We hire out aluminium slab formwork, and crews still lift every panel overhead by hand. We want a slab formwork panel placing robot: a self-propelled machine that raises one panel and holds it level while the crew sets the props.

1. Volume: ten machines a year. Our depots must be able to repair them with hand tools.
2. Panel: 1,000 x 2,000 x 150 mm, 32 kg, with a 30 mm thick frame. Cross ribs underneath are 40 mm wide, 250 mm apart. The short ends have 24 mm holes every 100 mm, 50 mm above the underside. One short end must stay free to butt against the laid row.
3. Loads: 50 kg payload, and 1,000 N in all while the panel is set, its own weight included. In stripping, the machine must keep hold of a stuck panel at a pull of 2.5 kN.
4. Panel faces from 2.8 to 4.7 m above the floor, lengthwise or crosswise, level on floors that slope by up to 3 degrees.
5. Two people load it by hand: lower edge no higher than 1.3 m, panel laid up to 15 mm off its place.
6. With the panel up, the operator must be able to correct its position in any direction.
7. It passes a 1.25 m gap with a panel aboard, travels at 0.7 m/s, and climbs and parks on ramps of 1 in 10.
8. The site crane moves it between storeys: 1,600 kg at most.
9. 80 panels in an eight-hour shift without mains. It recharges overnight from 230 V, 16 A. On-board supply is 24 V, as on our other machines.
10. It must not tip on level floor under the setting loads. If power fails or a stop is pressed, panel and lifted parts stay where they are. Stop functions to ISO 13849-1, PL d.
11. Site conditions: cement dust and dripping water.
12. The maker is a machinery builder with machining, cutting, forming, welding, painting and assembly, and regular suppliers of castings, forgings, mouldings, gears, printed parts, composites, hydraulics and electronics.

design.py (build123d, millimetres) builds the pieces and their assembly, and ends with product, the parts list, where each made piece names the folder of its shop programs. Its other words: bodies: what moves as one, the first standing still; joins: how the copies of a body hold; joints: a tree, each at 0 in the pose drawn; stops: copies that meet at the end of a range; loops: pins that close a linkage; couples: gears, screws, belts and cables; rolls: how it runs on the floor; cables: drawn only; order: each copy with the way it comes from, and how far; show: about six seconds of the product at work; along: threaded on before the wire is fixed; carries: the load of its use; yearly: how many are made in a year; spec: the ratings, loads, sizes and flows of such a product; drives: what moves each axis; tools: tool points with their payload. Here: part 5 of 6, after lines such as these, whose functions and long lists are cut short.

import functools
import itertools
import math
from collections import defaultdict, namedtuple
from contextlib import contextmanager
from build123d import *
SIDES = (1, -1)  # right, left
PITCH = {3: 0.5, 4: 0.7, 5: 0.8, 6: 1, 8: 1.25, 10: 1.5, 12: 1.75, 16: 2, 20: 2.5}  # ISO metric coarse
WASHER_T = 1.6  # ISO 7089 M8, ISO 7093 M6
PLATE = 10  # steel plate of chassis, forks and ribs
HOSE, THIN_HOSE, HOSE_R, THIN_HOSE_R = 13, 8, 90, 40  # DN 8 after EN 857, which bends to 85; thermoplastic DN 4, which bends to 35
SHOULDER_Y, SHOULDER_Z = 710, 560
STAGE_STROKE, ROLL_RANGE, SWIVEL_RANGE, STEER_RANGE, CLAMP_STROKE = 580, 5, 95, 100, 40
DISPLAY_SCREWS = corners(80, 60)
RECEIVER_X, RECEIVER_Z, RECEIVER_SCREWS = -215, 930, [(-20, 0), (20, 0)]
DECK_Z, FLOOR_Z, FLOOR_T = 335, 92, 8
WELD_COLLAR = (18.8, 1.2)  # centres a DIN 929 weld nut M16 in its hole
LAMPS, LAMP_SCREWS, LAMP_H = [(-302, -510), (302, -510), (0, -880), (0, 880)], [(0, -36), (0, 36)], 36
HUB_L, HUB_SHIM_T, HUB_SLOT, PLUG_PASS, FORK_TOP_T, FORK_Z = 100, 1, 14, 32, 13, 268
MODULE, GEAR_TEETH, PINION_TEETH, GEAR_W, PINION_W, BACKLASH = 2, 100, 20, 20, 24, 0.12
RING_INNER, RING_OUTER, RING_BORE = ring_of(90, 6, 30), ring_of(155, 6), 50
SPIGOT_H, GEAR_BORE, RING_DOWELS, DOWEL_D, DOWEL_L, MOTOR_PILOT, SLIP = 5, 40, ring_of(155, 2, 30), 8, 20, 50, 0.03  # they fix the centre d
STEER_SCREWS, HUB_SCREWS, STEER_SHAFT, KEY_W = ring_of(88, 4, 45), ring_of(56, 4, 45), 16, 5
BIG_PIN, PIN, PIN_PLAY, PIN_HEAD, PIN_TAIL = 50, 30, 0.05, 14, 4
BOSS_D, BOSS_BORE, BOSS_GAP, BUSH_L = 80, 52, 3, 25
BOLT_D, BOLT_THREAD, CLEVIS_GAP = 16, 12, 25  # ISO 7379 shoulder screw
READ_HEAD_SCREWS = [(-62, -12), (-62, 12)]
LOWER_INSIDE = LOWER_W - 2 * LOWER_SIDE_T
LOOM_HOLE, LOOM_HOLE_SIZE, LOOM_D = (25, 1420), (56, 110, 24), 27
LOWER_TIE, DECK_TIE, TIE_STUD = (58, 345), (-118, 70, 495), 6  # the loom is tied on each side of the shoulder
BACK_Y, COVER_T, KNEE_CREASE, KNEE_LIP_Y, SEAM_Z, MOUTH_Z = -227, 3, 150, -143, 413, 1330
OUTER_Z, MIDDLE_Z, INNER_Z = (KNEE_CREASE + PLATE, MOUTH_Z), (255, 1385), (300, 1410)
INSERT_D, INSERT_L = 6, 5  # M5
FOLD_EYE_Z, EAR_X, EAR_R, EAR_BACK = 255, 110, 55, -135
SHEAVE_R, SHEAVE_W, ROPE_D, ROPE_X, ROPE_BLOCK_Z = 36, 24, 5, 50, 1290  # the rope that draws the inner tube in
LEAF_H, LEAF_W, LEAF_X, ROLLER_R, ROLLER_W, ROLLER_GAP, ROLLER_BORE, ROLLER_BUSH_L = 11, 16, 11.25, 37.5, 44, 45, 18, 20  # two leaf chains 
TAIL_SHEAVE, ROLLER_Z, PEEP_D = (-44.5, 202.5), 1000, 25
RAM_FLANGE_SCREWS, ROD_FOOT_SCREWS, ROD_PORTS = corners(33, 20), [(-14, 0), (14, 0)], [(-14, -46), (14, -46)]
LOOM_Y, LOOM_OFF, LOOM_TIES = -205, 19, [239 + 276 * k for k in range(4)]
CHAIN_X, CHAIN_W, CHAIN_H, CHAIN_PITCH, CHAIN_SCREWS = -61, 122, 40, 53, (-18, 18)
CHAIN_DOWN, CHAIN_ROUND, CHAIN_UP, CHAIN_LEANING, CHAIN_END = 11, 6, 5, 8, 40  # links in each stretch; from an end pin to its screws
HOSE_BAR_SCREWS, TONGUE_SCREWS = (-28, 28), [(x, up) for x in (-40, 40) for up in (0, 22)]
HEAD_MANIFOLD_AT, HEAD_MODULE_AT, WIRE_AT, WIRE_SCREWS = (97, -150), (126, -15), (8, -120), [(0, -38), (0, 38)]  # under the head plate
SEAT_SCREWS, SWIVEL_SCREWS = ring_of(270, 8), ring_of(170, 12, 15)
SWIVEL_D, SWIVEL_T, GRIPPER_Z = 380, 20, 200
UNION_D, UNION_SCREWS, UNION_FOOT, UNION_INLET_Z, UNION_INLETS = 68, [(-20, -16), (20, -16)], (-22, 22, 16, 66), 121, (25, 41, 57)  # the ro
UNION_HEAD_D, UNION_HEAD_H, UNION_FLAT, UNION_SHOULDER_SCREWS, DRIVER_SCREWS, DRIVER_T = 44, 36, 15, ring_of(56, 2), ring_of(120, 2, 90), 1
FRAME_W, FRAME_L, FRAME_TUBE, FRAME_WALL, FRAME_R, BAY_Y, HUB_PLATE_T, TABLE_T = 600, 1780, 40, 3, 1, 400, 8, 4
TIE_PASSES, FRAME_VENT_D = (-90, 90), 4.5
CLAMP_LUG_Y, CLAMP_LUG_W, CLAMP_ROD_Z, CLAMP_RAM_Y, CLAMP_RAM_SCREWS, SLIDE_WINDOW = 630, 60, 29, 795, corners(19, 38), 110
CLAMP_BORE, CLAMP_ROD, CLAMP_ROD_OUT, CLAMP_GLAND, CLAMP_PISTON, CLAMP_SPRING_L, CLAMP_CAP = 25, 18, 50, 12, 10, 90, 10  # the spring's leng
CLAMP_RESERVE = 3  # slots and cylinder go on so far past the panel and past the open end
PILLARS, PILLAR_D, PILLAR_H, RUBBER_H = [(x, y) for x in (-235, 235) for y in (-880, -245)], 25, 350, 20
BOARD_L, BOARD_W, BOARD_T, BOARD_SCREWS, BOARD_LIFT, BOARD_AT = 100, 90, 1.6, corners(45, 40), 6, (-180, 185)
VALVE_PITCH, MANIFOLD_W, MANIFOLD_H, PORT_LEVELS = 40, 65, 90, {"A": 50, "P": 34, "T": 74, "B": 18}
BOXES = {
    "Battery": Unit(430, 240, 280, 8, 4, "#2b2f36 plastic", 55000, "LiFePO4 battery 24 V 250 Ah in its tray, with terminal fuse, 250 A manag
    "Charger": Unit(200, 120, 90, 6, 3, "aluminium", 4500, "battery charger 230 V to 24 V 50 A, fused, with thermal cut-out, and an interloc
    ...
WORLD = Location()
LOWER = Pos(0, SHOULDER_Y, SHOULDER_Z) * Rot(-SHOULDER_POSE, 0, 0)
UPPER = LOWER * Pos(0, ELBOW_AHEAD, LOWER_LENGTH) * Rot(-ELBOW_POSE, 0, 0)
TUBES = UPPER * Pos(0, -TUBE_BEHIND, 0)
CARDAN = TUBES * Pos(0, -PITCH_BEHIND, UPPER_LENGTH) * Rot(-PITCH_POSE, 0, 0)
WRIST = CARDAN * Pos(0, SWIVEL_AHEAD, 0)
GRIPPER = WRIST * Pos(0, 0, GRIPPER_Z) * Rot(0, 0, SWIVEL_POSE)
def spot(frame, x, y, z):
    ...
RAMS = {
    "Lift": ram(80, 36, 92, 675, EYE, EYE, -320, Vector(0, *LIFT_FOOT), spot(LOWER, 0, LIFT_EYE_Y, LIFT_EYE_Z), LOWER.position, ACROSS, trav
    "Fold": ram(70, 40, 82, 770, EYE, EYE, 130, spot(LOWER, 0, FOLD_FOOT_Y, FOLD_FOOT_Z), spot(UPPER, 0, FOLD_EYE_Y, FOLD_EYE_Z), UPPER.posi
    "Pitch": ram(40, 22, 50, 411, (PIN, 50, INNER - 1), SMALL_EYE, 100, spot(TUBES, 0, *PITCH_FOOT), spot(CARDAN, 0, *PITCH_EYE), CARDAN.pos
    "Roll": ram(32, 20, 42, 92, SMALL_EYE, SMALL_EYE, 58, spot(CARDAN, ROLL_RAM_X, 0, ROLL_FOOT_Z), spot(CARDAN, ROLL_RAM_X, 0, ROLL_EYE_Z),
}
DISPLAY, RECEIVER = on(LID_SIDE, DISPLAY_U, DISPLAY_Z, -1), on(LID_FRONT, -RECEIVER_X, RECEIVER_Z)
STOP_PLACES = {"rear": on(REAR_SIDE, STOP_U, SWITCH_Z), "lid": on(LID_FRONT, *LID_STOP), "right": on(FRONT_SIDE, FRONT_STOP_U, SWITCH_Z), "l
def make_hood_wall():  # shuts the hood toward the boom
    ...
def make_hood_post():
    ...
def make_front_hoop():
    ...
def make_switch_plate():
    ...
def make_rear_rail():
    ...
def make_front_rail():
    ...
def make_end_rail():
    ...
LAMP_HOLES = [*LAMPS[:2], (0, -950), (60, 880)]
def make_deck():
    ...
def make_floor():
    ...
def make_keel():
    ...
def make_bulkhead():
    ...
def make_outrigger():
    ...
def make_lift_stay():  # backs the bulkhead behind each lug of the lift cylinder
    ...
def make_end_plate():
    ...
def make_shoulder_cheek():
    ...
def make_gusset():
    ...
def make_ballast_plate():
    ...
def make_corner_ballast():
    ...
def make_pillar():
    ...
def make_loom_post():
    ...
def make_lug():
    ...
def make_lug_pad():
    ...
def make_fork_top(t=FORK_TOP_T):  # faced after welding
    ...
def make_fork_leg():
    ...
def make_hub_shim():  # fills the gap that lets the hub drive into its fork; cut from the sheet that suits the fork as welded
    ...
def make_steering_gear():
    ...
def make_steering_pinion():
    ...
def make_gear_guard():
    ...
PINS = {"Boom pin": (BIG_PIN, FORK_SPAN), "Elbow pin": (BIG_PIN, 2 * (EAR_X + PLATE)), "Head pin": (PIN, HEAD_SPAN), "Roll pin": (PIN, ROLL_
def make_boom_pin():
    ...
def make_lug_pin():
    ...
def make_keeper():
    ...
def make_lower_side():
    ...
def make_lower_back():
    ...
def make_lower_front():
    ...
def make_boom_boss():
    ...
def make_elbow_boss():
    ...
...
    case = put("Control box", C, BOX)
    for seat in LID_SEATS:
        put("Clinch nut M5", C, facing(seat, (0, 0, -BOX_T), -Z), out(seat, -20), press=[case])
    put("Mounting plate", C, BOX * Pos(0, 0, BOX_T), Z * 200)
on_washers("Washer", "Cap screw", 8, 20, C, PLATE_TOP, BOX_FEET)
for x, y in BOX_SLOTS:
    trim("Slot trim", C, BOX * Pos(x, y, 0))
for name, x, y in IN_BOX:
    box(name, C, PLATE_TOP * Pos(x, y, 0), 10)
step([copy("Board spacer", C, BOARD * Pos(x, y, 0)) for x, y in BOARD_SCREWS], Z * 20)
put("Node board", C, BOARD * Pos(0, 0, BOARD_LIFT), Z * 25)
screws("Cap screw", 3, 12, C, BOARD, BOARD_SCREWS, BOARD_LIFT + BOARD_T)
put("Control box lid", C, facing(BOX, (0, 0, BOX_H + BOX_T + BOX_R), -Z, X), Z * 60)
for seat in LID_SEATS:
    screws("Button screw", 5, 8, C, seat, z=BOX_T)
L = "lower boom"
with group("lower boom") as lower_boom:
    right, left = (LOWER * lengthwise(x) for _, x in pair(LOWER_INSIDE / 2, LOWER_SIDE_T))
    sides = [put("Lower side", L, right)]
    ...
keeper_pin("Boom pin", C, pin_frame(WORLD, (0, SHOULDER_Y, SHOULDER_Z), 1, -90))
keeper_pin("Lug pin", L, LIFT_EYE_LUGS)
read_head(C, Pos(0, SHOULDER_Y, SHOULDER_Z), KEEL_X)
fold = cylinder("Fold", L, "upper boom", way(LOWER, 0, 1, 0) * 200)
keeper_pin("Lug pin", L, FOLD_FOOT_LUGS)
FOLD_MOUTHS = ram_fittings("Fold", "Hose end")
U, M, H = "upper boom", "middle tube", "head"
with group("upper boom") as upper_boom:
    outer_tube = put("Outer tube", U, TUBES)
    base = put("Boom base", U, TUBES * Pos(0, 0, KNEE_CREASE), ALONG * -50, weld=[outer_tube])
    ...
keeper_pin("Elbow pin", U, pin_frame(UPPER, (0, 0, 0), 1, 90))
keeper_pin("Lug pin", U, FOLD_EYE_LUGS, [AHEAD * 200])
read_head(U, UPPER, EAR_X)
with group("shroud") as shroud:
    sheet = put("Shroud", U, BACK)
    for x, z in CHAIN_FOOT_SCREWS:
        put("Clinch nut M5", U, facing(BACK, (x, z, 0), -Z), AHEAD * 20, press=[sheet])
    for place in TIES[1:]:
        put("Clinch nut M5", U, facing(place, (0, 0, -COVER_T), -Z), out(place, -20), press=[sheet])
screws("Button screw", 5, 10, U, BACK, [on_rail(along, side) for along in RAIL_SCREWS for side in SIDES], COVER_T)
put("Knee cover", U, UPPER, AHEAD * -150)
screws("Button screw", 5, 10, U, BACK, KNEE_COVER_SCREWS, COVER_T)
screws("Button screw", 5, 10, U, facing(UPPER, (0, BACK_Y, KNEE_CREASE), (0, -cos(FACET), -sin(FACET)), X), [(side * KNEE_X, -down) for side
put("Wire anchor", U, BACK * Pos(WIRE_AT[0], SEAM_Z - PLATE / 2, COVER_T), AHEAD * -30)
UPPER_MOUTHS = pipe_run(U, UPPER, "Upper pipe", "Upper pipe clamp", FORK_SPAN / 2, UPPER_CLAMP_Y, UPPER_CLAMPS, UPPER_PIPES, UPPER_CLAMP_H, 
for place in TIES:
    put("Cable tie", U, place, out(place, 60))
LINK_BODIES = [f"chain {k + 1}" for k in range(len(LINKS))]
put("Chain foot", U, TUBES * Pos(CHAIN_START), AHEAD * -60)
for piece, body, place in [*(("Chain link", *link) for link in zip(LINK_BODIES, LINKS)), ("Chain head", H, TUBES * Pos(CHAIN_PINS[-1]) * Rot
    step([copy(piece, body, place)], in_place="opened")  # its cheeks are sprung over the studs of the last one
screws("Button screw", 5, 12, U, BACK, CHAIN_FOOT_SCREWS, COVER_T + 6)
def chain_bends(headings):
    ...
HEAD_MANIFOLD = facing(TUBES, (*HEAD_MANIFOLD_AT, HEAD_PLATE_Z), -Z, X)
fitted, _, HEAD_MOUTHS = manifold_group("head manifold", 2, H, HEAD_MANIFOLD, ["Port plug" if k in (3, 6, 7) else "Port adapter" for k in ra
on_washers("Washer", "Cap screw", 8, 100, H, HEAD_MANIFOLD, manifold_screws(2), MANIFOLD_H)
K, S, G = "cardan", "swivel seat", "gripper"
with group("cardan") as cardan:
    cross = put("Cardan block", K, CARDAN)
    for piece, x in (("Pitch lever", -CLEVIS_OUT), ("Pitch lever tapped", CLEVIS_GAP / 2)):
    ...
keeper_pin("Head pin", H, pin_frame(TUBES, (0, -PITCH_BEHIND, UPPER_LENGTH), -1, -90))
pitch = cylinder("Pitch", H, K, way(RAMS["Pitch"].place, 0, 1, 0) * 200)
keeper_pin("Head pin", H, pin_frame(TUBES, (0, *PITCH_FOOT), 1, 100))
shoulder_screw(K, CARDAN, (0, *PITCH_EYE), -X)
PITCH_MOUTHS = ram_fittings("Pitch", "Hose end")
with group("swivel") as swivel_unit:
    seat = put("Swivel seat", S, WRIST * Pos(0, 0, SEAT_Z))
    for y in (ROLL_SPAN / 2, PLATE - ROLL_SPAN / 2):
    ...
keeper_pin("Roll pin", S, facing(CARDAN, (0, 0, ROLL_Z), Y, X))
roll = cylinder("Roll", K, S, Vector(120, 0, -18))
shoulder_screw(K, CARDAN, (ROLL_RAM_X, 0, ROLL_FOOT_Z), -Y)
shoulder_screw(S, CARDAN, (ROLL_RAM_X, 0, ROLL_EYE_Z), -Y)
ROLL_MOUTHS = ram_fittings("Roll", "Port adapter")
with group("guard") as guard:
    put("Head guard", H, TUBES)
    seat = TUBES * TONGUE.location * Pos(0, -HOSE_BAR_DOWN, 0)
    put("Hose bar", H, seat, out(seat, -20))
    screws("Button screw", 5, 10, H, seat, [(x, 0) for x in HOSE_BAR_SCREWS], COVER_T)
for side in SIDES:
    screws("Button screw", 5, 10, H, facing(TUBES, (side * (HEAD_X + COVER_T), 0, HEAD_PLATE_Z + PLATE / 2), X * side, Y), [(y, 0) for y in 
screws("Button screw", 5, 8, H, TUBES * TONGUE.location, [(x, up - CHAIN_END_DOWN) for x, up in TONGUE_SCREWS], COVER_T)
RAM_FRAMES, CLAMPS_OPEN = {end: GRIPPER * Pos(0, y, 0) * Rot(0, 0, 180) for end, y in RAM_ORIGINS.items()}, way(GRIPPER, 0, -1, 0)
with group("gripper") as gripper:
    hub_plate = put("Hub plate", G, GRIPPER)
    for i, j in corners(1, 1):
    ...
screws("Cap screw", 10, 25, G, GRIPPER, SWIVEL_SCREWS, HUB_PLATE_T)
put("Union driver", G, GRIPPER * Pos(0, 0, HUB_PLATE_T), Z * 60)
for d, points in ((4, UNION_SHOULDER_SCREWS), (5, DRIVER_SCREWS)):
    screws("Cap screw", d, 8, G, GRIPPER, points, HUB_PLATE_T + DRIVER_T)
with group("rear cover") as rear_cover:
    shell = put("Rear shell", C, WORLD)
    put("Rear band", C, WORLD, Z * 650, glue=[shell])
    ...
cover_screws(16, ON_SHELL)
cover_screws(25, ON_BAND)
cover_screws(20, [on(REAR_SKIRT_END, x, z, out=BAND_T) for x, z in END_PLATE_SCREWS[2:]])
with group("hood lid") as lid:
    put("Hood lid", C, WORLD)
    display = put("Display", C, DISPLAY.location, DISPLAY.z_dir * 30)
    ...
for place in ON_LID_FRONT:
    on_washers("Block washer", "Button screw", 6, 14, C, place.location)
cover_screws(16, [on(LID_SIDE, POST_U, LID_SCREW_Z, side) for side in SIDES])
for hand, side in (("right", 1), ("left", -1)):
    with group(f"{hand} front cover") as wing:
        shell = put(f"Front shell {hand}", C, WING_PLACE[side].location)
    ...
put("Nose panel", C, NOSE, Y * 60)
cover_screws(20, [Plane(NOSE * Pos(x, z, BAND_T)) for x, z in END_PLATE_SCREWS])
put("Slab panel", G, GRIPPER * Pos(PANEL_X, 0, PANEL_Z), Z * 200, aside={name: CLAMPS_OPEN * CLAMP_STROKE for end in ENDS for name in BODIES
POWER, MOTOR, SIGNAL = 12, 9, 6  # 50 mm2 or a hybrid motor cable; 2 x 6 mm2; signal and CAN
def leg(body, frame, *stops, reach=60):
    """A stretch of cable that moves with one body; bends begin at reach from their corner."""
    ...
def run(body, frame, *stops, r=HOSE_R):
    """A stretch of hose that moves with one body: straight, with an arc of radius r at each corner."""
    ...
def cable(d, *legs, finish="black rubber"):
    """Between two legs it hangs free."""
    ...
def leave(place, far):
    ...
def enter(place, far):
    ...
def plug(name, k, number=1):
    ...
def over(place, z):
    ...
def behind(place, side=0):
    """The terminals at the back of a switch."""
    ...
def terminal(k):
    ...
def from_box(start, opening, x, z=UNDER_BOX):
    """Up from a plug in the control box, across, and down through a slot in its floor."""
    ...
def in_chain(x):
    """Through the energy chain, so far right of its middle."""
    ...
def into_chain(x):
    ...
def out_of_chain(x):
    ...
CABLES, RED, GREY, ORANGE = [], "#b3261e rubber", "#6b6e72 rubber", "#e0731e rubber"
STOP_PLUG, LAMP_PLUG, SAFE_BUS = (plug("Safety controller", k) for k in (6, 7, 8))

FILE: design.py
TO_STOPS = {"rear": [*from_box(STOP_PLUG, 3, 20, 650), (200, -330, 650)], "lid": [*from_box(STOP_PLUG, 2, 40, 670), (-100, -150, 670), (-130, -150, 860)],
            "right": [*from_box(STOP_PLUG, 3, 30, 600), (275, -40, 500), (280, 300, 485), (270, 520, 560)],
            "left": [*from_box(STOP_PLUG, 2, -56, 600), (-255, -40, 485), (-280, 300, 485), (-250, 560, 580)]}
for name, stops in TO_STOPS.items():
    cable(SIGNAL, leg(C, WORLD, *stops, *enter(behind(STOP_PLACES[name].location), 45)), finish=GREY)
cable(SIGNAL, leg(C, WORLD, *from_box(plug("Safety controller", 5), 3, -50, 650), *enter(PACK * Pos(PACK_PLUGS[2]), 45)), finish=GREY)
cable(SIGNAL, leg(C, WORLD, *from_box(plug("Safety controller", 4), 2, 56, 680), (-120, -160, 680), *enter(facing(RECEIVER.location, (0, 0, 0), -Z), 70)), finish=GREY)
cable(SIGNAL, leg(C, WORLD, *from_box(plug("Computer", 1), 2, 48, 690), (-140, -170, 690), (-180, -170, 930), *enter(facing(DISPLAY.location, (0, 0, 0), -Z), 60)), finish=GREY)
LAMP_TOPS = [Pos(x, y, FLOOR_Z + LAMP_H) for x, y in LAMPS]
for k, side in enumerate((-1, 1)):
    cable(SIGNAL, leg(C, WORLD, *from_box(LAMP_PLUG, k, side * 15, 560), over(LAMP_TOPS[k], 560), LAMP_TOPS[k]), finish=GREY)
cable(SIGNAL, leg(C, WORLD, *from_box(LAMP_PLUG, 1, -40, 660), (0, -640, 660), (*LAMP_HOLES[2], 660), (*LAMP_HOLES[2], 220), *enter(LAMP_TOPS[2], 60)), finish=GREY)
cable(SIGNAL, leg(C, WORLD, *from_box(LAMP_PLUG, 3, -40, 600), (110, -40, 470), (110, 120, 390), (100, 700, 370), (*LAMP_HOLES[3], 400), (*LAMP_HOLES[3], 240), *enter(LAMP_TOPS[3], 60)), finish=GREY)
for k, x in enumerate(valve_spots(4)):
    cable(SIGNAL, leg(C, WORLD, *from_box(terminal(f"valve {k + 1}"), 2, 8 * k - 46, 590), *enter(BASE_MANIFOLD * Pos(x, 0, MANIFOLD_H + VALVE_H), 60)))
cable(SIGNAL, leg(C, WORLD, *from_box(SAFE_BUS, 3, -30, 590), (144, -40, 450), (144, 420, 400), (144, 520, SHOULDER_Z), (144, SHOULDER_Y - 74, SHOULDER_Z)), finish=GREY)
cable(SIGNAL, leg(C, WORLD, *from_box(SAFE_BUS, 3, -20, 580), (125, -40, 460), (125, 200, 400), (65, 500, 430), (65, 600, 430)),
      leg(L, LOWER, (65, 66, -10), (65, 66, 260), (70, 60, 1300), (70, LOOM_HOLE[0], 1400), (125, LOOM_HOLE[0], 1440), (135, 10, 1500)),
      leg(U, UPPER, (EAR_X - 8, -120, -50), (EAR_X - 8, -120, 0), (EAR_X - 8, -74, 0)), finish=GREY)
cable(SIGNAL, leg(C, WORLD, *from_box(plug("Safety controller", 9), 3, -10, 600), (130, -60, 480), (135, 10, 480), (150, 50, 495)),
      leg("lift barrel", WORLD, *enter(ram_port("Lift", 0), 75)), finish=GREY)


# ---- the drive inhibit, the battery's CAN, and the telescope valve's coil
cable(SIGNAL, leg(C, WORLD, *from_box(plug("Safety controller", 10), 3, 10, 545), *enter(plug("Charger", 1), 60)), finish=GREY)
cable(SIGNAL, leg(C, WORLD, *from_box(plug("Safety controller", 11), 1, -12, 640), (220, -540, 600), *enter(behind(INLET), 40)), finish=GREY)
cable(SIGNAL, leg(C, WORLD, *from_box(plug("Computer", 2), 0, 8, 690), *enter(plug("Battery", 1), 55)), finish=GREY)
cable(SIGNAL, leg(C, WORLD, *from_box(plug("Safety controller", 12), 3, 0, 570), (133, -40, 455), (133, 200, 392), (57, 500, 422), (57, 600, 422)),
      leg(L, LOWER, (57, 66, -10), (57, 66, 260), (62, 52, 1300), (62, LOOM_HOLE[0] - 10, 1400), (125, LOOM_HOLE[0] - 10, 1440), (138, 10, 1500)),
      leg(U, UPPER, (140, -140, 60), *enter(facing(TUBES, TELESCOPE_VALVE_PLUG, X), 42)))


# ---- the loom to the head: regulated supply, CAN, and the swivel's supply, tied together
def under_motor(y):
    """A socket of the swivel's motor."""
    return facing(CARDAN, (WORM_X, y, WORM_Z - 29), -Z)


POWER_R, SIGNAL_R = 38, 20  # the tightest bends of cables
LOOM = [(plug("Converter", 2), (0, 7)), (SAFE_BUS, (-6, -3.5)), (plug("Fuse block", 6), (6, -3.5))]
LOOM_LANES = (12, -2, -16)
LOOM_ARCHES = [[(-175, -145, 1280), (-45, -160, 1285)], [(-185, -165, 1235), (-60, -165, 1260)], [(-145, -160, 1265), (-60, -140, 1260)]]
LOOM_ENDS = [[run(H, TUBES, *leave(out_of_chain(LOOM_LANES[0]), 205), (60, -145, 1445), (190, -165, 1430), (200, -100, 1395), (205, -80, 1322), *enter(plug("Head module", 0), 41), r=POWER_R)],
             [run(H, TUBES, *leave(out_of_chain(LOOM_LANES[1]), 215), (55, -135, 1455), (200, -175, 1455), (225, -60, 1400), (210, -30, 1308), *enter(plug("Head module", 1), 37), r=POWER_R)],
             [run(H, TUBES, *leave(out_of_chain(LOOM_LANES[2]), 240), (60, -115, 1430), (115, -185, 1430), (235, -197, 1460), (245, -152, 1460), r=POWER_R),
              run(S, CARDAN, (250, 5, -10), (240, 55, 0), (190, 245, 40), *enter(under_motor(250), 45), r=POWER_R)]]
for k, ((start, (u, v)), lane, arch, ending) in enumerate(zip(LOOM, LOOM_LANES, LOOM_ARCHES, LOOM_ENDS)):
    lower, upper = LOWER * Pos(u, v, 0), UPPER * Pos(u, v, 0)
    tie_x, tie_z, inside = DECK_TIE[0] + u, DECK_TIE[2] + v, LOOM_OFF - LOWER_INSIDE / 2
    along_shroud = [spot(upper, -shroud_x(max(z, SEAM_Z)) - LOOM_OFF, LOOM_Y, z) for z in (150, SEAM_Z, 1130)]
    cable(POWER, leg(C, WORLD, *from_box(start, 2, 12 * k + 8, 630), (tie_x, -50, 630 + v), (tie_x, -40, tie_z), (tie_x, 150, tie_z), (inside + u, 400, 430 - v), (inside + u, 600, 430 - v)),
          leg(L, lower, (inside, 66, -10), (inside, 66, 150), (inside, LOWER_TIE[0], 260), (inside, LOWER_TIE[0], 1280), (inside, LOOM_HOLE[0], 1385), (-110, 40, 1455), (-205, 45, 1500), (-215, 35, 1550)),
          run(U, TUBES, spot(upper, -220, -175, 30), *along_shroud, *arch, *enter(into_chain(lane), 15), r=POWER_R), in_chain(lane), *ending)

# ---- hoses to the lower boom; they go under the shoulder and loop up in front of it, with slack for its range
TO_PIPES = [(0, 55, [], 265), (2, 40, [], 200), (3, 60, [], 220), (1, 130, [], 330), (11, 40, [(-200, 135)], 540), (10, 40, [(-180, 165)], 345)]  # port, straight length, corners, and where it falls in line
for k, (port, straight, bends, in_line) in enumerate(TO_PIPES):  # pitch, telescope twice, pitch, tank and pressure
    layer = 2 - k % 3
    x, y, z = -108 - 24 * (k // 3), 106 + 15 * layer, 394 - 14 * layer
    cable(HOSE, run(C, WORLD, *leave(BASE_MOUTHS[port], straight), *[(*bend, z) for bend in bends], (x, in_line, z), (x, 580, z)),
          run(L, LOWER, (x, y, -10), (x, y, 90), *enter(LOWER_MOUTHS[k][0], 70)))
for k, x in enumerate((-44, -16)):
    cable(HOSE, run(C, WORLD, *leave(BASE_MOUTHS[4 + k], 100 + 30 * k), (x, 320 + 20 * k, 375), (x, 620, 375)),
          run(L, LOWER, (x, 140, -10), (x, 140, 40), (x, 200, 92), (x, 210, 112)), run("fold barrel", WORLD, *enter(FOLD_MOUTHS[1 - k], 10)))
for k, stops in enumerate(([*leave(BASE_MOUTHS[6], 100), (135, -65, 355), (180, -40, 390)], leave(BASE_MOUTHS[7], 190))):  # they bow in from the side, square to the barrel's swing
    cable(HOSE, run(C, WORLD, *stops), run("lift barrel", WORLD, *enter(LIFT_MOUTHS[1 - k], 15 + 30 * k)))

# ---- hoses round the elbow, free from coupling to coupling
for k, (pipe_number, x, y) in enumerate(((0, -112, -40), (3, -165, -78), (4, -165, -116), (5, -170, -154))):
    cable(HOSE, run(L, LOWER, *leave(LOWER_MOUTHS[pipe_number][1], 55), (x, y, 1520), (min(x - 5, -148), y + 7, 1565)), run(U, UPPER, *enter(UPPER_MOUTHS[k][0], 20)))
TELESCOPE_BOWS = [(18, (-133, -25, 1475), (-145, -25, 1516)), (34, (-113, -87, 1446), (-105, -82, 1500))]  # straight length and corners; the bow is their slack for the elbow's range
for k, (straight, *bow) in enumerate(TELESCOPE_BOWS):
    cable(HOSE, run(L, LOWER, *leave(LOWER_MOUTHS[1 + k][1], straight), *bow), run(U, UPPER, *enter(TELESCOPE_MOUTHS[k], 15)))

# ---- hoses over the shroud's corner and through the energy chain: two to the pitch cylinder, and tank and pressure to the head's manifold; loops as wide as their bend radius asks
PITCH_HOSES = [(-47, 80, [(-165, 0, 1385), (-115, -115, 1385)], 105, [(-205, -145, 1425), (-170, 115, 1400), (-165, 155, 1310)], [(-175, 345, 1020), (-230, 405, 940), (-10, 355, 805)]),
               (-32, 45, [(-170, -70, 1395), (-110, -145, 1275)], 110, [(-185, -150, 1430), (-170, 125, 1415), (-160, 175, 1305)], [(-160, 365, 1010), (-180, 415, 925), (0, 360, 825)])]
for k, (lane, rise, arch, up, along_guard, loop) in enumerate(PITCH_HOSES):
    cable(HOSE, run(U, TUBES, *leave(UPPER_MOUTHS[k][1], rise), *arch, *enter(into_chain(lane), 55)), in_chain(lane),
          run(H, TUBES, *leave(out_of_chain(lane), up), *along_guard), run("pitch barrel", TUBES, *loop, *enter(PITCH_MOUTHS[1 - k], 12)))
HEAD_HOSES = [(30, 40, [(-155, -145, 1345), (-75, -125, 1275)], 230, [(65, -205, 1405), (235, -210, 1450)], 50),
              (42, 70, [(-140, -110, 1285), (-70, -115, 1280)], 215, [(95, -175, 1420), (240, -200, 1425)], 65)]
for k, (lane, rise, arch, up, across, straight) in enumerate(HEAD_HOSES):
    cable(THIN_HOSE, run(U, TUBES, *leave(UPPER_MOUTHS[2 + k][1], rise), *arch, *enter(into_chain(lane), 15), r=THIN_HOSE_R), in_chain(lane),
          run(H, TUBES, *leave(out_of_chain(lane), up), *across, *enter(HEAD_MOUTHS[5 - k], straight), r=THIN_HOSE_R))


# ---- from the head to the wrist: the lines hang in loops on the right, square to the pitch axis, so that it bends them and doesn't twist them
def past_head(port, *stops):
    return run(H, TUBES, *leave(HEAD_MOUTHS[port], 42), *stops, r=THIN_HOSE_R)


def to_union(k, *stops, r=THIN_HOSE_R):
    """Up beside the side tilt's cylinder, and under the seat to the rotary union's fixed half."""
    return run(S, CARDAN, *stops, *enter(facing(WRIST, (UNION_FOOT[1], UNION_INLETS[k], UNION_INLET_Z), X), 25), r=r)


def from_module(k, *stops):
    start = plug("Head module", k)
    y = (TUBES.inverse() * start).position.Y
    return leg(H, TUBES, *leave(start, 22), (178, y, 1339), *stops, reach=30)


def module_loop(k, x, low):
    start = plug("Head module", k)
    y = (TUBES.inverse() * start).position.Y
    return run(H, TUBES, *leave(start, 16), (155, y + 10, 1325), (160, y + 25, low), (x, y + 90, low + 10), (x, y + 85, 1335), r=SIGNAL_R)


for k, (port, sag) in enumerate(((1, [(200, -250, 1215), (195, -135, 1235)]), (0, [(220, -245, 1215), (185, -105, 1260)]))):
    cable(THIN_HOSE, past_head(port, *sag), run("roll barrel", WORLD, *enter(ROLL_MOUTHS[k], 15)))
cable(THIN_HOSE, past_head(2, (220, -248, 1290), (215, -110, 1295)), to_union(0, (205, 50, -35), (205, 40, 20), (195, 70, 70), (100, 60, 95)))  # the clamps' feed
cable(THIN_HOSE, past_head(8, (185, -248, 1255), (230, -85, 1290)), to_union(1, (225, 80, -55), (212, 60, 20), (210, 85, 75), (105, 80, 95)))  # their drain, to the tank gallery
cable(SIGNAL, module_loop(7, 200, 1275), to_union(2, (200, 95, 0), (200, 95, 35), (190, 102, 78), (100, 97, 97), r=SIGNAL_R), finish=GREY)
cable(SIGNAL, module_loop(6, 168, 1260), run("roll barrel", CARDAN, (175, 55, -20), *enter(facing(CARDAN, (175, VALVE_BLOCK_W / 2, 30), Y), 27), r=SIGNAL_R), finish=GREY)
cable(SIGNAL, module_loop(5, 212, 1245), run(S, CARDAN, (212, 118, -10), (205, 130, 15), (180, 210, 55), *enter(under_motor(215), 30), r=SIGNAL_R), finish=GREY)
cable(SIGNAL, from_module(8, (185, 130, 1320), (165, 250, 1230)), leg("pitch barrel", RAMS["Pitch"].place, (80, 110, 100), (0, 110, 100), (0, RAMS["Pitch"].tube / 2 + VALVE_BLOCK_H, 100)), finish=GREY)
for k, x in enumerate(valve_spots(2)):
    cable(SIGNAL, from_module(2 + k, (178, -140, 1260 - 10 * k), (165, -150 - 8 * k, 1175), *enter(HEAD_MANIFOLD * Pos(x, 0, MANIFOLD_H + VALVE_H), 38 - 8 * k)))
cable(SIGNAL, from_module(4, (172, -112, 1300), (140, -112, 1290), (45, -112, 1285), *enter(WIRE_SENSOR * Pos(8, 18, WIRE_SENSOR_H), 35)), finish=GREY)


# ---- on the gripper, from the union's turning half; the ends of the thin hoses are left out here
def up_to(end, x, y, top):
    """From between hub plate and table, up through the table's middle and over to a socket."""
    at = (GRIPPER.inverse() * end).position
    return [(x, y, CLAMP_ROD_Z), (x, y, top), (at.X, at.Y, top), end]


def from_union(k, far, end, top):
    x, z = UNION_OUTLETS[k]
    return [*leave(facing(GRIPPER, (x, -UNION_FLAT, HUB_PLATE_T + z), -Y), far), *up_to(end, x, -UNION_FLAT - far, top)[1:]]


for k in range(2):
    cable(THIN_HOSE, run(G, GRIPPER, *from_union(k, 50, plug("Clamp valve", k), 155 + 10 * k), r=THIN_HOSE_R))
cable(SIGNAL, run(G, GRIPPER, *from_union(2, 70, plug("Gripper module", 3), 125), r=SIGNAL_R), finish=GREY)
for k, (side, frame) in enumerate(zip(SIDES, RAM_FRAMES.values())):
    port, switch = facing(frame, (-CLAMP_RAM_W / 2, CLAMP_SWITCH.origin.Y, CLAMP_ROD_Z), -X), plug("Clamp switch", 0, k + 1)
    hose_x, cable_x = TIE_PASSES[::-1]
    cable(THIN_HOSE, run(G, GRIPPER, *up_to(plug("Clamp valve", 2 + k), 72 - 12 * k, -50 - 5 * k, 175 + 10 * k)[::-1], (hose_x, side * 200, CLAMP_ROD_Z), *enter(port, hose_x - CLAMP_RAM_W / 2), r=THIN_HOSE_R))
    cable(SIGNAL, run(G, GRIPPER, *up_to(plug("Gripper module", k), -72 + 10 * k, -60 - 8 * k, 120)[::-1], (cable_x, side * 200, CLAMP_ROD_Z), *enter(switch, 39), r=SIGNAL_R), finish=GREY)
for k, end, x in ((2, plug("Distance sensor", 0), -50), (4, plug("Inclinometer", 0), 32), (5, plug("Distance sensor", 0, 2), 44)):  # they pass under the panel's middle rib
    cable(SIGNAL, run(G, GRIPPER, *up_to(plug("Gripper module", k), x, -78, 130)[::-1], *up_to(end, x, 70, 120), r=SIGNAL_R), finish=GREY)
cable(SIGNAL, run(G, GRIPPER, *leave(plug("Gripper module", 6), 44), (200, -170, 130), *enter(plug("Clamp valve", 4), 23), r=SIGNAL_R))

# ---- two chains and a rope double the telescope's stroke, out and back; the draw wire measures it
# At the relief valves' setting the chains share 6 kN and break at 31 each, so that one alone holds the head; the rope takes 5 kN and breaks at 17.
# Pulling in, dipped and fully out, takes 5.9 kN of the cylinder's 10. The draw wire is out by 2090 of its 2500 mm at the most. Chains are drawn round
for adjuster, anchor, (x, _) in zip(PLACES["Chain adjuster"], PLACES["Chain anchor"], LEAF_FEET):
    over_roller = [(x, y * ROLLER_R, ROLLER_Z + z * ROLLER_R) for y, z in ((1, -1), (1, 1), (-1, 1), (-1, -1))]
    cable(LEAF_H, leg(U, TUBES, *leave(adjuster * Pos(0, 0, ANCHOR_L), 5)), leg(M, TUBES, *over_roller), leg(H, TUBES, *enter(anchor * Pos(0, 0, ANCHOR_L), 5)), finish="blackened steel")
UNDER_SHEAVE = [(ROPE_X, TAIL_SHEAVE[0] + y * SHEAVE_R, TAIL_SHEAVE[1] + z * SHEAVE_R) for y, z in ((1, 1), (1, -1), (-1, -1), (-1, 1))]
cable(ROPE_D, leg(H, TUBES, *leave(PLACES["Rope anchor"][0] * Pos(0, 0, ANCHOR_L), 5)), leg(M, TUBES, *UNDER_SHEAVE),
      leg(U, TUBES, *[(ROPE_X, TAIL_SHEAVE[0] - SHEAVE_R, ROPE_BLOCK_Z - z) for z in (30, 24)]), finish="zinc steel")
cable(1.5, leg(H, TUBES, *leave(WIRE_SENSOR * Pos(0, 0, WIRE_SENSOR_H), 5)), leg(U, TUBES, (*WIRE_AT, SEAM_Z + 10), (*WIRE_AT, SEAM_Z)), finish="stainless steel")

# ================================================================ what each piece is
YELLOW, WHITE, DARK, BRIGHT, ZINC = "#f4cb0a paint", "#e6e6e2 paint", "#33363a paint", "aluminium", "zinc steel"
STEEL, SHEET_ALLOY, ALLOY, ACETAL = "structural steel S355", "aluminium 5052-H32", "aluminium 6061-T6", "acetal (POM)"
MADE = [
    ("ABS", YELLOW, ["Hood lid", "Rear shell", "Rear band", "Rear skirt right", "Rear skirt left", "Front shell right", "Front shell left", "Front band right", "Front band left",
                     "Front skirt right", "Front skirt left", "Nose panel"]),
    (STEEL, DARK, ["Deck", "Floor", "Keel", "Bulkhead", "Outrigger", "Lift stay", "End plate", "Shoulder cheek", "Gusset", "Pillar", "Loom post", "Hood post", "Front hoop", "Switch plate",
                   "Rear rail", "Front rail", "End rail", "Fork top", "Fork leg"]),
    (STEEL, WHITE, ["Lug", "Lug pad", "Lower side", "Lower back", "Lower front", "Boom boss", "Elbow boss", "Elbow ear", "Knee cheek", "Boom base", "Seam rib", "Clamp rib", "Mouth collar", "Shroud rail", "Knee rail",
                    "Outer tube", "Middle tube", "Middle collar", "Inner tube", "Middle tail", "Inner tail", "Sheave lug", "Sheave lug tapped", "Head plate", "Head cheek", "Cardan block", "Pitch lever",
                    "Pitch lever tapped", "Roll arm", "Roll arm tapped", "Roll lug", "Roll lug tapped", "Roll fork", "Swivel seat"]),
    (STEEL, ZINC, ["Keeper"]),
    ("mild steel S235", DARK, ["Ballast plate", "Corner ballast"]),
    ("mild steel S235", ZINC, ["Lower pipe", "Upper pipe", "Feed pipe"]),
    ("steel DC01", "#c9ccc9 paint", ["Control box", "Control box lid"]),
    ("steel C45", "blackened steel", ["Steering gear", "Steering pinion", "Chain roller"]),
    ("alloy steel 42CrMo4", "nickel", list(PINS)),
    ("stainless steel 304", "stainless steel", ["Pad shim", "Hub shim", "Lock pin", "Union driver"]),
    ("phosphor bronze", "bronze", ["Sheave", "Guide button"]),
    (SHEET_ALLOY, WHITE, ["Shroud", "Knee cover", "Head guard", "Jaw"]),
    (SHEET_ALLOY, YELLOW, ["Hood wall"]),
    (SHEET_ALLOY, BRIGHT, ["Hub plate", "Hub rib", "Gripper table", "Side guide", "Clamp slide", "Inner slide", "Mounting plate"]),
    (ALLOY, BRIGHT, ["Frame rail", "Frame end", "Frame tie", "Base manifold", "Head manifold"]),
    (ACETAL, "white plastic", ["Tail pad", "Mouth pad", "Glide washer", "Locating block"]),
    ("rubber NR", "black rubber", ["Rubber mount"]),
    ("PA12", "black plastic", ["Gear guard"]),
    ("FR4", "green", ["Node board"]),
]
PIECES = {name: {"folder": name.lower().replace(" ", "_"), "material": material, "finish": finish} for material, finish, names in MADE for name in names}


def threads(d, points, z, depth, male=False, pitch=None):
    """Threads along z, from height z by depth."""
    return [{"male": male, "d": d, "pitch": pitch or PITCH[d], "from": [x, y, z], "to": [x, y, z + depth]} for x, y in points]


def thread(d, start, end, male=False):
    return {"male": male, "d": d, "pitch": PITCH[d], "from": start, "to": end}


def port_threads(ports):
    """ports: (mouth, the way it faces)."""
    return [{**thread(PORT, list(at), list(Vector(at) - Vector(outward) * PORT_DEEP)), "pitch": PORT_PITCH} for at, outward in ports]


def bought(name, sold_as, finish, material, grams, tapped_at=(), **more):
    PIECES[name] = {"bought": sold_as, "finish": finish, "material": material, "grams": grams, **({"threads": list(tapped_at)} if tapped_at else {}), **more}


ON_AXIS = [(0, 0)]
PIECES.update({name: {"bought": f"{standard} {name.split()[-1]}", "finish": "stainless steel" if kind == "Button screw" else ZINC}
               for kind, standard in SCREW_KINDS.items() for name in PLACES if name.startswith(kind + " M")})

PIECES.update({"Clinch nut M5": {"bought": "CLINCH M5"}, "Clinch nut M6": {"bought": "CLINCH M6"}, "Washer": {"bought": "ISO7089 M8", "finish": "stainless steel"},
               "Dowel": {"bought": f"ISO2338 {DOWEL_D}x{DOWEL_L}"}})
bought("Eye bolt", "DIN 580 lifting eye bolt M16, 700 kg", ZINC, "steel", 280, threads(16, ON_AXIS, 0, -EYE_SHANK, True))
bought("Lid seal", "self-adhesive foam rubber sealing strip 4 x 4, from the roll", "black rubber", "foam", 15)
PIECES.update({"Insert": {"bought": f"INSERT M5x{INSERT_L}"}, **{name: {"bought": nut[0], "finish": ZINC} for name, nut in NUTS.items()}})
bought("Weld nut", NUTS["Weld nut"][0], DARK, "steel", 32, threads(16, ON_AXIS, -WELD_COLLAR[1], WELD_COLLAR[1] + NUTS["Weld nut"][3]))
bought("Block sleeve", "spacer sleeve 12 x 6.4 x 18", "stainless steel", "stainless steel", 11)
for gap, name in SHOULDER_SCREWS.items():
    bought(name, f"ISO 7379 shoulder screw 16 x {PLATE + gap}, M12", "blackened steel", "steel", 70 + 1.6 * gap, threads(BOLT_THREAD, ON_AXIS, -PLATE - gap, -SHOULDER_THREAD_L, True))
bought("Seat screw", f"DIN 7984 low-head socket screw M10 x {SEAT_SCREW_L}, 8.8", ZINC, "steel", 21, threads(10, ON_AXIS, 0, -SEAT_SCREW_L, True))
bought("Roller bush", "composite bush ISO 3547 16 x 18 x 20, bronze and PTFE", "bronze", "bronze", 8)
bought("Block washer", "ISO 7093 large washer M6", "stainless steel", "stainless steel", 3)
bought("Shaft washer", "ISO 7093 large washer M8", ZINC, "steel", 6)
bought("Board spacer", "nylon spacer 6 x 3.2 x 6", "white plastic", "PA6", 0.2)
bought("Boom bush", "flanged composite bush ISO 3547 50 x 55 x 25, bronze and PTFE", "bronze", "bronze", 110)
bought("Wrist bush", "flanged composite bush ISO 3547 30 x 34 x 25, bronze and PTFE", "bronze", "bronze", 50)
SLEWING = "sealed four-point slewing bearing 50 H7 x 180 x 35, with two dowel holes"
bought("Slewing inner ring", SLEWING, "steel", "steel", 2200, threads(10, RING_INNER, 0, RING_TAP + 2))
bought("Slewing outer ring", SLEWING, "steel", "steel", 2900, threads(10, RING_OUTER, RING_STEP + RING_H, -RING_TAP - 2))
STEERING = "servo gearmotor 24 V 200 W, 3000 rpm, planetary 60:1, with brake and absolute encoder"
bought("Steering motor", STEERING, "black paint", "aluminium", 3900)
bought("Steering shaft", STEERING, "steel", "steel", 300, threads(8, ON_AXIS, PINION_TOP - PINION_W + 0.5, 19))
HUB_DRIVE = "wheel hub motor 24 V 0.8 kW, 1400 rpm rated and 1900 at most, planetary 30:1, with 300 N m spring brake and its hand release, encoder, lip seals and a lead with plug"
bought("Hub drive stator", HUB_DRIVE, "black paint", "steel", 8500, threads(8, HUB_SCREWS, HUB_L / 2, -HUB_TAP) + threads(8, HUB_SCREWS, -HUB_L / 2, HUB_TAP))
bought("Hub drive rotor", HUB_DRIVE, "#55585c paint", "steel", 4200)
bought("Tyre", "press-on solid tyre 250/80-170 of elastic rubber on a steel band, 800 kg, 1.2 mm a kN", "black rubber", "steel", 3800)
bought("Lamp", "amber LED warning lamp 24 V 3 W, IP67", "#ff9a1a plastic", "PC", 120)
for name, barrel_grams, rod_grams, relief in (("Lift", 14500, 7200, 0), ("Fold", 12500, 8000, 0), ("Pitch", 3600, 1600, 12), ("Roll", 1900, 300, 7)):
    sold_as = f"double-acting hydraulic cylinder {RAMS[name].bore}/{RAMS[name].rod} x {RAMS[name].open - RAMS[name].shut:.0f}, 210 bar, with bushed eyes and a block with holding valves"
    sold_as += f", relief valves at {relief} kN and two-channel stroke sensor" if relief else ", and two-channel pressure sensors on both sides" * (name == "Lift")
    bought(f"{name} barrel", sold_as, WHITE, "steel", barrel_grams, port_threads(valve_port(name, k) for k in SIDES))
    bought(f"{name} rod", sold_as, "chrome", "steel", rod_grams)
TELESCOPE = f"double-acting hydraulic cylinder 40/25 x {STAGE_STROKE}, 210 bar, hollow rod, with roller fork"
bought("Telescope barrel", TELESCOPE, "black paint", "steel", 5200, threads(8, RAM_FLANGE_SCREWS, MIDDLE_Z[0], RAM_FLANGE_T) + [thread(BOLT_THREAD, [ROLLER_GAP / 2, 0, ROLLER_Z], [FORK_OUT, 0, ROLLER_Z])])
bought("Telescope rod", TELESCOPE, "chrome", "steel", 2600, threads(8, ROD_FOOT_SCREWS, OUTER_Z[0], 17) + threads(PORT, ROD_PORTS, OUTER_Z[0], PORT_DEEP, pitch=PORT_PITCH))
bought("Telescope valve", "flanged hydraulic valve block 250 bar: two holding valves, relief valves at 95 bar out and 130 bar in, and one at 31 bar in that a seat valve 24 V 0.8 A switches on",
       ZINC, "steel", 2900, port_threads(TELESCOPE_VALVE_PORTS))
bought("Hollow screw", f"DIN 7643 hollow screw M12 x 1.5 x {HOLLOW_SCREW_L}, with seals", ZINC, "steel", 55, threads(PORT, ON_AXIS, PORT_DEEP - HOLLOW_SCREW_L, -PORT_DEEP, True, PORT_PITCH))
CLAMP = f"single-acting hydraulic block cylinder {CLAMP_BORE}/{CLAMP_ROD} x {CLAMP_STROKE + CLAMP_RESERVE}, 100 bar, oil in, spring out with 850 to 500 N, magnetic piston"
bought("Clamp barrel", CLAMP, BRIGHT, "aluminium", 800, [thread(4, list(at), list(at - CLAMP_SWITCH.z_dir * (SWITCH_TAP + 2))) for at in CLAMP_SWITCH_SCREWS])
bought("Clamp rod", CLAMP, "chrome", "steel", 310, [thread(6, [0, CLAMP_LUG_Y, CLAMP_ROD_Z], [0, CLAMP_LUG_Y + 14, CLAMP_ROD_Z])])
SWIVEL = "sealed worm slewing drive 62:1 with braked servo gearmotor 24 V 150 W, built-in CAN driver and output encoder"
bought("Swivel housing", SWIVEL, "#8d8f8c paint", "ductile iron", 13000, threads(10, SEAT_SCREWS, SWIVEL_LOW, 18))
bought("Swivel ring", SWIVEL, "#c4c4be paint", "steel", 12000, threads(10, SWIVEL_SCREWS, GRIPPER_Z, -20))
UNION = "hydraulic rotary union, two passages DN 4 of 250 bar, with a slip ring of five ways for 24 V 4 A and CAN, IP67"
bought("Union stator", UNION, BRIGHT, "aluminium", 600, threads(6, UNION_SCREWS, SWIVEL_LOW, 12))
bought("Union rotor", UNION, "stainless steel", "stainless steel", 750, threads(4, UNION_SHOULDER_SCREWS, UNION_TOP, -9))
bought("Encoder ring", "magnetic pole ring 80 x 100 x 14 for an absolute encoder", "black plastic", "steel", 250)
bought("Read head", "two-channel absolute encoder read head 24 V, CANopen Safety", "#e0731e plastic", "PA6", 60, threads(5, READ_HEAD_SCREWS, 0, -9))
bought("Lower pipe clamp", "DIN 3015 stacked pipe clamp 6 x 12", "black plastic", "PP", 160)
bought("Upper pipe clamp", "DIN 3015 multiple pipe clamp 4 x 12", "black plastic", "PP", 110)
bought("Hose coupling", "24 degree cutting-ring coupling 12L with crimped hose end DN 8", ZINC, "steel", 95)
bought("Reducing coupling", "24 degree cutting-ring reducer 12L with crimped hose end DN 4", ZINC, "steel", 80)
FITTINGS = [("Port adapter", "hose end DN 4", 30), ("Port plug", "port plug", 18), ("Pipe stud", "cutting-ring coupling 12L", 65),
            ("Hose end", "adapter and crimped hose end DN 8", 95), ("Hose elbow", "adapter and crimped hose end DN 8 with swept elbow", 115)]
for name, kind, grams in FITTINGS:
    bought(name, f"{kind}, stud ISO 9974-2 M12 x 1.5 with captive face seal, 315 bar", ZINC, "steel", grams, threads(PORT, ON_AXIS, 0, -PORT_STUD, True, PORT_PITCH))
bought("Cartridge valve", "proportional 4/3 cartridge valve for cavity C-10-4, A and B to tank at rest, 15 l/min 250 bar, two coils 24 V 0.8 A IP67, manual override", "black plastic", "steel", 650,
       threads(CAVITY_THREAD, ON_AXIS, 0, -13, True, CAVITY_PITCH))
bought("Rope anchor", f"swaged stud M8 for {ROPE_D} mm galvanised wire rope 7 x 19 of 17 kN", ZINC, "steel", 18, threads(8, ON_AXIS, 0, -PLATE, True))
bought("Chain anchor", "anchor bolt M10 for leaf chain LL0844 of 31 kN, with its pin", "blackened steel", "steel", 55, threads(10, ON_AXIS, 0, -ANCHOR_STUD, True))
bought("Chain adjuster", "swivel anchor bolt M10 x 42 with hexagon recess for leaf chain LL0844, with its pin", "blackened steel", "steel", 70, threads(10, ON_AXIS, 0, -ADJUSTER_L, True))
bought("Rope block", f"swaged end block for {ROPE_D} mm wire rope", ZINC, "steel", 65, threads(6, [(0, z) for z in ROPE_BLOCK_SCREWS], 0, -ROPE_BLOCK_T))
CHAIN = "energy chain 40 x 122, pitch 53, bend radius 100, with end brackets"
bought("Chain link", CHAIN, "#2a2a2a plastic", "PA6", 60)
bought("Chain foot", CHAIN, "#2a2a2a plastic", "PA6", 50)
bought("Chain head", CHAIN, "#2a2a2a plastic", "PA6", 50, [thread(5, [x, CHAIN_OFF, CHAIN_END + up], [x, CHAIN_OFF - 6, CHAIN_END + up]) for x, up in TONGUE_SCREWS])
bought("Cable tie", "cable tie 10 x 200 on a mount with a steel stud M5", "white plastic", "PA6", 4, threads(5, ON_AXIS, 0, -TIE_STUD, True))
bought("Cable bush", "snap-in cable bush 22 x 40", "black plastic", "PA6", 6)
for name, (_, sheet) in TRIMS.items():
    bought(name, f"rubber edge trim for {sheet} mm sheet, from the roll", "black rubber", "rubber EPDM", 40)
bought("Grommet", "rubber grommet for a 22 mm hole in 10 mm plate", "black rubber", "rubber EPDM", 4)
bought("Earth lug", "earth ring terminal M6 for 2.5 mm2, with toothed washer", ZINC, "copper", 4)
bought("Hose bar", "strain relief bar for an energy chain", "black plastic", "aluminium", 25, threads(5, [(x, 0) for x in HOSE_BAR_SCREWS], 0, -8))
bought("Draw wire sensor", "draw-wire sensor 2.5 m, 24 V, two channels 4 to 20 mA, IP67", BRIGHT, "aluminium", 420)
bought("Wire anchor", "spring anchor M5 for a draw wire", "#55585c paint", "steel", 45, threads(5, ON_AXIS, 0, -10, True))
bought("Slab panel", "aluminium slab formwork panel 1000 x 2000 x 150", "#f0bc08 paint", "aluminium", 32000, prop=True)
bought("Power pack", "hydraulic power pack 24 V 2.2 kW, speed-controlled: 7 l/min at 160 bar, 15 l/min at 70 bar; 12 l tank, filter, relief valve at 200 bar, main valve, hand pump and pressure sensor", "#4a5560 paint", "steel", 34000,
       port_threads((at, Y) for at in PACK_PORTS))
bought("Rubber buffer", "rubber buffer 30 x 20, M8 male and female", "black rubber", "steel", 40, threads(8, ON_AXIS, 0, -10, True) + threads(8, ON_AXIS, RUBBER_H, -10))
bought("Display", "7 inch display 24 V 5 W, CAN, IP65", "#26282b plastic", "aluminium", 550, threads(4, DISPLAY_SCREWS, 0, 5))
bought("Display glass", "cover glass 152 x 106", "#9a9c9a paint", "glass", 50)
bought("Receiver", "radio remote receiver 24 V 2 W with two-channel stop outputs and whip aerial, IP67", "white plastic", "PC", 450, threads(5, RECEIVER_SCREWS, 0, 10))
bought("Stop button", "emergency stop button, two break contacts 24 V 2 A, with M12 plug", "#c8201a plastic", "PA6", 70, threads(22, ON_AXIS, 0, -PANEL_THREAD_L, True, 1.5))
bought("Isolator", "flanged battery isolator switch 32 V 250 A with terminal cover", "#c8201a plastic", "PA6", 220)
bought("Charge inlet", "flanged mains inlet 230 V 16 A with earth, cap, and a pilot switch that a plug opens, IP67", "#24468c plastic", "PA6", 60)
bought("Panel nut", "panel nut M22 x 1.5", "black plastic", "brass", 10, threads(22, ON_AXIS, 0, 5, pitch=1.5))
for name, unit in BOXES.items():
    bought(name, unit.sold_as, unit.look, "aluminium", unit.grams)


def boom(shoulder, elbow, pitch, swivel, rolled=0):
    bends = zip(LINK_BODIES, chain_bends(chain_headings(rolled) + CHAIN_HEADINGS[-CHAIN_LEANING:]), chain_bends(CHAIN_HEADINGS))
    chain = {body: now - drawn for body, now, drawn in bends if body not in (LINK_BODIES[0], LINK_BODIES[-CHAIN_LEANING])}
    return {"shoulder": shoulder, "elbow": elbow, "pitch": pitch, "swivel": swivel, "telescope": rolled * CHAIN_PITCH, **chain}


if __name__ == "__main__":
    assembly = Compound(children=[
        PLACES["Floor"][0] * make_floor(),  # Floor-1
        *[at * make_bulkhead() for at in PLACES["Bulkhead"]],  # Bulkhead
        *[at * make_lift_stay() for at in PLACES["Lift stay"]],  # Lift stay
        *[at * make_lug_pad() for at in PLACES["Lug pad"]],  # Lug pad
        *[at * make_lug() for at in PLACES["Lug"]],  # Lug
        *[at * make_keel() for at in PLACES["Keel"]],  # Keel
        *[at * make_outrigger() for at in PLACES["Outrigger"]],  # Outrigger
        *[at * make_end_plate() for at in PLACES["End plate"]],  # End plate
        PLACES["Deck"][0] * make_deck(),  # Deck-1
        *[at * make_nut("Weld nut") for at in PLACES["Weld nut"]],  # Weld nut
        *[at * make_rear_rail() for at in PLACES["Rear rail"]],  # Rear rail
        *[at * make_front_rail() for at in PLACES["Front rail"]],  # Front rail
        PLACES["End rail"][0] * make_end_rail(),  # End rail-1
        *[at * make_shoulder_cheek() for at in PLACES["Shoulder cheek"]],  # Shoulder cheek
        *[at * make_gusset() for at in PLACES["Gusset"]],  # Gusset
        *[at * make_hood_post() for at in PLACES["Hood post"]],  # Hood post
        *[at * make_front_hoop() for at in PLACES["Front hoop"]],  # Front hoop
        PLACES["Switch plate"][0] * make_switch_plate(),  # Switch plate-1
        *[at * make_pillar() for at in PLACES["Pillar"]],  # Pillar
        PLACES["Loom post"][0] * make_loom_post(),  # Loom post-1
        *[at * make_eye_bolt() for at in PLACES["Eye bolt"]],  # Eye bolt
        *[at * make_ballast_plate() for at in PLACES["Ballast plate"]],  # Ballast plate
        *[at * make_cap_screw(10, 130) for at in PLACES["Cap screw M10x130"]],  # Cap screw M10x130
        *[at * make_nut("Nut M10") for at in PLACES["Nut M10"]],  # Nut M10
        *[at * make_cap_screw(10, 110) for at in PLACES["Cap screw M10x110"]],  # Cap screw M10x110
        *[at * make_corner_ballast() for at in PLACES["Corner ballast"]],  # Corner ballast
        *[at * make_gear_guard() for at in PLACES["Gear guard"]],  # Gear guard
        *[at * make_cap_screw(5, 14) for at in PLACES["Cap screw M5x14"]],  # Cap screw M5x14
        *[at * make_fork_top() for at in PLACES["Fork top"]],  # Fork top
        *[at * make_fork_leg() for at in PLACES["Fork leg"]],  # Fork leg
        *[at * make_steering_gear() for at in PLACES["Steering gear"]],  # Steering gear
        *[at * make_slewing_inner() for at in PLACES["Slewing inner ring"]],  # Slewing inner ring
        *[at * make_slewing_outer() for at in PLACES["Slewing outer ring"]],  # Slewing outer ring
        *[at * make_dowel() for at in PLACES["Dowel"]],  # Dowel
        *[at * make_cap_screw(10, 50) for at in PLACES["Cap screw M10x50"]],  # Cap screw M10x50
        *[at * make_hub_drive_stator() for at in PLACES["Hub drive stator"]],  # Hub drive stator
        *[at * make_hub_drive_rotor() for at in PLACES["Hub drive rotor"]],  # Hub drive rotor
        *[at * make_tyre() for at in PLACES["Tyre"]],  # Tyre
        *[at * make_hub_shim() for at in PLACES["Hub shim"]],  # Hub shim
        *[at * make_cap_screw(8, 20) for at in PLACES["Cap screw M8x20"]],  # Cap screw M8x20
        *[at * make_cap_screw(10, 30) for at in PLACES["Cap screw M10x30"]],  # Cap screw M10x30
        *[at * make_steering_motor() for at in PLACES["Steering motor"]],  # Steering motor
        *[at * make_steering_shaft() for at in PLACES["Steering shaft"]],  # Steering shaft
        *[at * make_steering_pinion() for at in PLACES["Steering pinion"]],  # Steering pinion
        *[at * make_ring(24, 8.4, 2) for at in PLACES["Shaft washer"]],  # Shaft washer
        *[at * make_cap_screw(8, 16) for at in PLACES["Cap screw M8x16"]],  # Cap screw M8x16
        *[at * make_cap_screw(6, 18) for at in PLACES["Cap screw M6x18"]],  # Cap screw M6x18
        PLACES["Lift barrel"][0] * make_barrel("Lift"),  # Lift barrel-1
        PLACES["Lift rod"][0] * make_rod("Lift"),  # Lift rod-1
        *[at * make_lug_pin() for at in PLACES["Lug pin"]],  # Lug pin
        *[at * make_keeper() for at in PLACES["Keeper"]],  # Keeper
        *[at * make_lamp() for at in PLACES["Lamp"]],  # Lamp
        *[at * make_button_screw(5, 12) for at in PLACES["Button screw M5x12"]],  # Button screw M5x12
        *[at * make_grommet() for at in PLACES["Grommet"]],  # Grommet
        *[at * make_cable_tie() for at in PLACES["Cable tie"]],  # Cable tie
        PLACES["Earth lug"][0] * make_earth_lug(),  # Earth lug-1
        *[at * make_cap_screw(6, 12) for at in PLACES["Cap screw M6x12"]],  # Cap screw M6x12
        PLACES["Power pack"][0] * make_power_pack(),  # Power pack-1
        PLACES["Base manifold"][0] * make_base_manifold(),  # Base manifold-1
        *[at * make_cartridge_valve() for at in PLACES["Cartridge valve"]],  # Cartridge valve
        *[at * make_port_adapter() for at in PLACES["Port adapter"]],  # Port adapter
        *[at * make_hose_end() for at in PLACES["Hose end"]],  # Hose end
        *[at * make_hose_elbow() for at in PLACES["Hose elbow"]],  # Hose elbow
        *[at * make_pipe_stud() for at in PLACES["Pipe stud"]],  # Pipe stud
        *[at * make_feed_pipe() for at in PLACES["Feed pipe"]],  # Feed pipe
        *[at * make_ring(16, 8.4, WASHER_T) for at in PLACES["Washer"]],  # Washer
        *[at * make_cap_screw(8, 100) for at in PLACES["Cap screw M8x100"]],  # Cap screw M8x100
        PLACES["Charger"][0] * make_box("Charger"),  # Charger-1
        *[at * make_cap_screw(6, 14) for at in PLACES["Cap screw M6x14"]],  # Cap screw M6x14
        PLACES["Battery"][0] * make_box("Battery"),  # Battery-1
        *[at * make_cap_screw(8, 14) for at in PLACES["Cap screw M8x14"]],  # Cap screw M8x14
        *[at * make_box("Traction driver") for at in PLACES["Traction driver"]],  # Traction driver
        PLACES["Isolator"][0] * make_isolator(),  # Isolator-1
        *[at * make_cap_screw(5, 10) for at in PLACES["Cap screw M5x10"]],  # Cap screw M5x10
        PLACES["Charge inlet"][0] * make_charge_inlet(),  # Charge inlet-1
        PLACES["Hood wall"][0] * make_hood_wall(),  # Hood wall-1
        *[at * make_clinch_nut(6) for at in PLACES["Clinch nut M6"]],  # Clinch nut M6
        *[at * make_trim("Edge trim") for at in PLACES["Edge trim"]],  # Edge trim
        *[at * make_rubber_buffer() for at in PLACES["Rubber buffer"]],  # Rubber buffer
        PLACES["Control box"][0] * make_control_box(),  # Control box-1
        *[at * make_clinch_nut(5) for at in PLACES["Clinch nut M5"]],  # Clinch nut M5
        PLACES["Mounting plate"][0] * make_mounting_plate(),  # Mounting plate-1
        *[at * make_trim("Slot trim") for at in PLACES["Slot trim"]],  # Slot trim
        *[at * make_cap_screw(6, 10) for at in PLACES["Cap screw M6x10"]],  # Cap screw M6x10
        PLACES["Pump driver"][0] * make_box("Pump driver"),  # Pump driver-1
        *[at * make_box("Steering driver") for at in PLACES["Steering driver"]],  # Steering driver
        PLACES["Safety controller"][0] * make_box("Safety controller"),  # Safety controller-1
        PLACES["Computer"][0] * make_box("Computer"),  # Computer-1
        PLACES["Converter"][0] * make_box("Converter"),  # Converter-1
        *[at * make_box("Contactor") for at in PLACES["Contactor"]],  # Contactor
        PLACES["Fuse block"][0] * make_box("Fuse block"),  # Fuse block-1
        PLACES["Main fuse"][0] * make_box("Main fuse"),  # Main fuse-1
        *[at * make_ring(6, 3.2, BOARD_LIFT) for at in PLACES["Board spacer"]],  # Board spacer
        PLACES["Node board"][0] * make_node_board(),  # Node board-1
        *[at * make_cap_screw(3, 12) for at in PLACES["Cap screw M3x12"]],  # Cap screw M3x12
        PLACES["Control box lid"][0] * make_control_box_lid(),  # Control box lid-1
        *[at * make_button_screw(5, 8) for at in PLACES["Button screw M5x8"]],  # Button screw M5x8
        *[at * make_lower_side() for at in PLACES["Lower side"]],  # Lower side
        PLACES["Lower front"][0] * make_lower_front(),  # Lower front-1

        PLACES["Lower back"][0] * make_lower_back(),  # Lower back-1
        PLACES["Boom boss"][0] * make_boom_boss(),  # Boom boss-1
        *[at * make_bush(BIG_PIN) for at in PLACES["Boom bush"]],  # Boom bush
        *[at * make_ring(100, BOSS_D + 0.06, 14) for at in PLACES["Encoder ring"]],  # Encoder ring
        PLACES["Elbow boss"][0] * make_elbow_boss(),  # Elbow boss-1
        *[at * make_trim("Loom trim") for at in PLACES["Loom trim"]],  # Loom trim
        *[at * make_lower_pipe_clamp() for at in PLACES["Lower pipe clamp"]],  # Lower pipe clamp
        *[at * make_lower_pipe() for at in PLACES["Lower pipe"]],  # Lower pipe
        *[at * make_hose_coupling() for at in PLACES["Hose coupling"]],  # Hose coupling
        *[at * make_hose_coupling(THIN_HOSE) for at in PLACES["Reducing coupling"]],  # Reducing coupling
        *[at * make_cap_screw(6, 80) for at in PLACES["Cap screw M6x80"]],  # Cap screw M6x80
        PLACES["Boom pin"][0] * make_boom_pin(),  # Boom pin-1
        *[at * make_read_head() for at in PLACES["Read head"]],  # Read head
        *[at * make_cap_screw(5, 16) for at in PLACES["Cap screw M5x16"]],  # Cap screw M5x16
        PLACES["Fold barrel"][0] * make_barrel("Fold"),  # Fold barrel-1
        PLACES["Fold rod"][0] * make_rod("Fold"),  # Fold rod-1
        PLACES["Outer tube"][0] * make_outer_tube(),  # Outer tube-1
        PLACES["Boom base"][0] * make_boom_base(),  # Boom base-1
        PLACES["Seam rib"][0] * make_seam_rib(),  # Seam rib-1
        PLACES["Clamp rib"][0] * make_clamp_rib(),  # Clamp rib-1
        PLACES["Mouth collar"][0] * make_mouth_collar(),  # Mouth collar-1
        *[at * make_elbow_ear() for at in PLACES["Elbow ear"]],  # Elbow ear
        *[at * make_knee_cheek() for at in PLACES["Knee cheek"]],  # Knee cheek
        *[at * make_shroud_rail() for at in PLACES["Shroud rail"]],  # Shroud rail
        PLACES["Knee rail"][0] * make_knee_rail(),  # Knee rail-1
        *[at * make_chain_anchor(ADJUSTER_L) for at in PLACES["Chain adjuster"]],  # Chain adjuster
        PLACES["Middle tube"][0] * make_middle_tube(),  # Middle tube-1
        PLACES["Middle collar"][0] * make_middle_collar(),  # Middle collar-1
        PLACES["Middle tail"][0] * make_middle_tail(),  # Middle tail-1
        PLACES["Sheave lug"][0] * make_sheave_lug(),  # Sheave lug-1
        PLACES["Sheave lug tapped"][0] * make_sheave_lug_tapped(),  # Sheave lug tapped-1
        PLACES["Telescope rod"][0] * make_telescope_rod(),  # Telescope rod-1
        PLACES["Telescope barrel"][0] * make_telescope_barrel(),  # Telescope barrel-1
        PLACES["Chain roller"][0] * make_chain_roller(),  # Chain roller-1
        *[at * make_ring(ROLLER_BORE, BOLT_D + 0.04, ROLLER_BUSH_L) for at in PLACES["Roller bush"]],  # Roller bush
        PLACES["Roller screw"][0] * make_shoulder_screw(ROLLER_GAP),  # Roller screw-1
        *[at * make_nut("Lock nut") for at in PLACES["Lock nut"]],  # Lock nut
        *[at * make_cap_screw(8, 25) for at in PLACES["Cap screw M8x25"]],  # Cap screw M8x25
        PLACES["Sheave"][0] * make_sheave(),  # Sheave-1
        *[at * make_shoulder_screw(CLEVIS_GAP) for at in PLACES["Shoulder screw"]],  # Shoulder screw
        *[at * make_pad_shim() for at in PLACES["Pad shim"]],  # Pad shim
        *[at * make_tail_pad() for at in PLACES["Tail pad"]],  # Tail pad
        *[at * make_sunk_screw(5, 14) for at in PLACES["Sunk screw M5x14"]],  # Sunk screw M5x14
        *[at * make_mouth_pad() for at in PLACES["Mouth pad"]],  # Mouth pad
        *[at * make_insert() for at in PLACES["Insert"]],  # Insert
        PLACES["Rope block"][0] * make_rope_block(),  # Rope block-1
        *[at * make_button_screw(6, 12) for at in PLACES["Button screw M6x12"]],  # Button screw M6x12
        PLACES["Inner tube"][0] * make_inner_tube(),  # Inner tube-1
        PLACES["Inner tail"][0] * make_inner_tail(),  # Inner tail-1
        PLACES["Head plate"][0] * make_head_plate(),  # Head plate-1
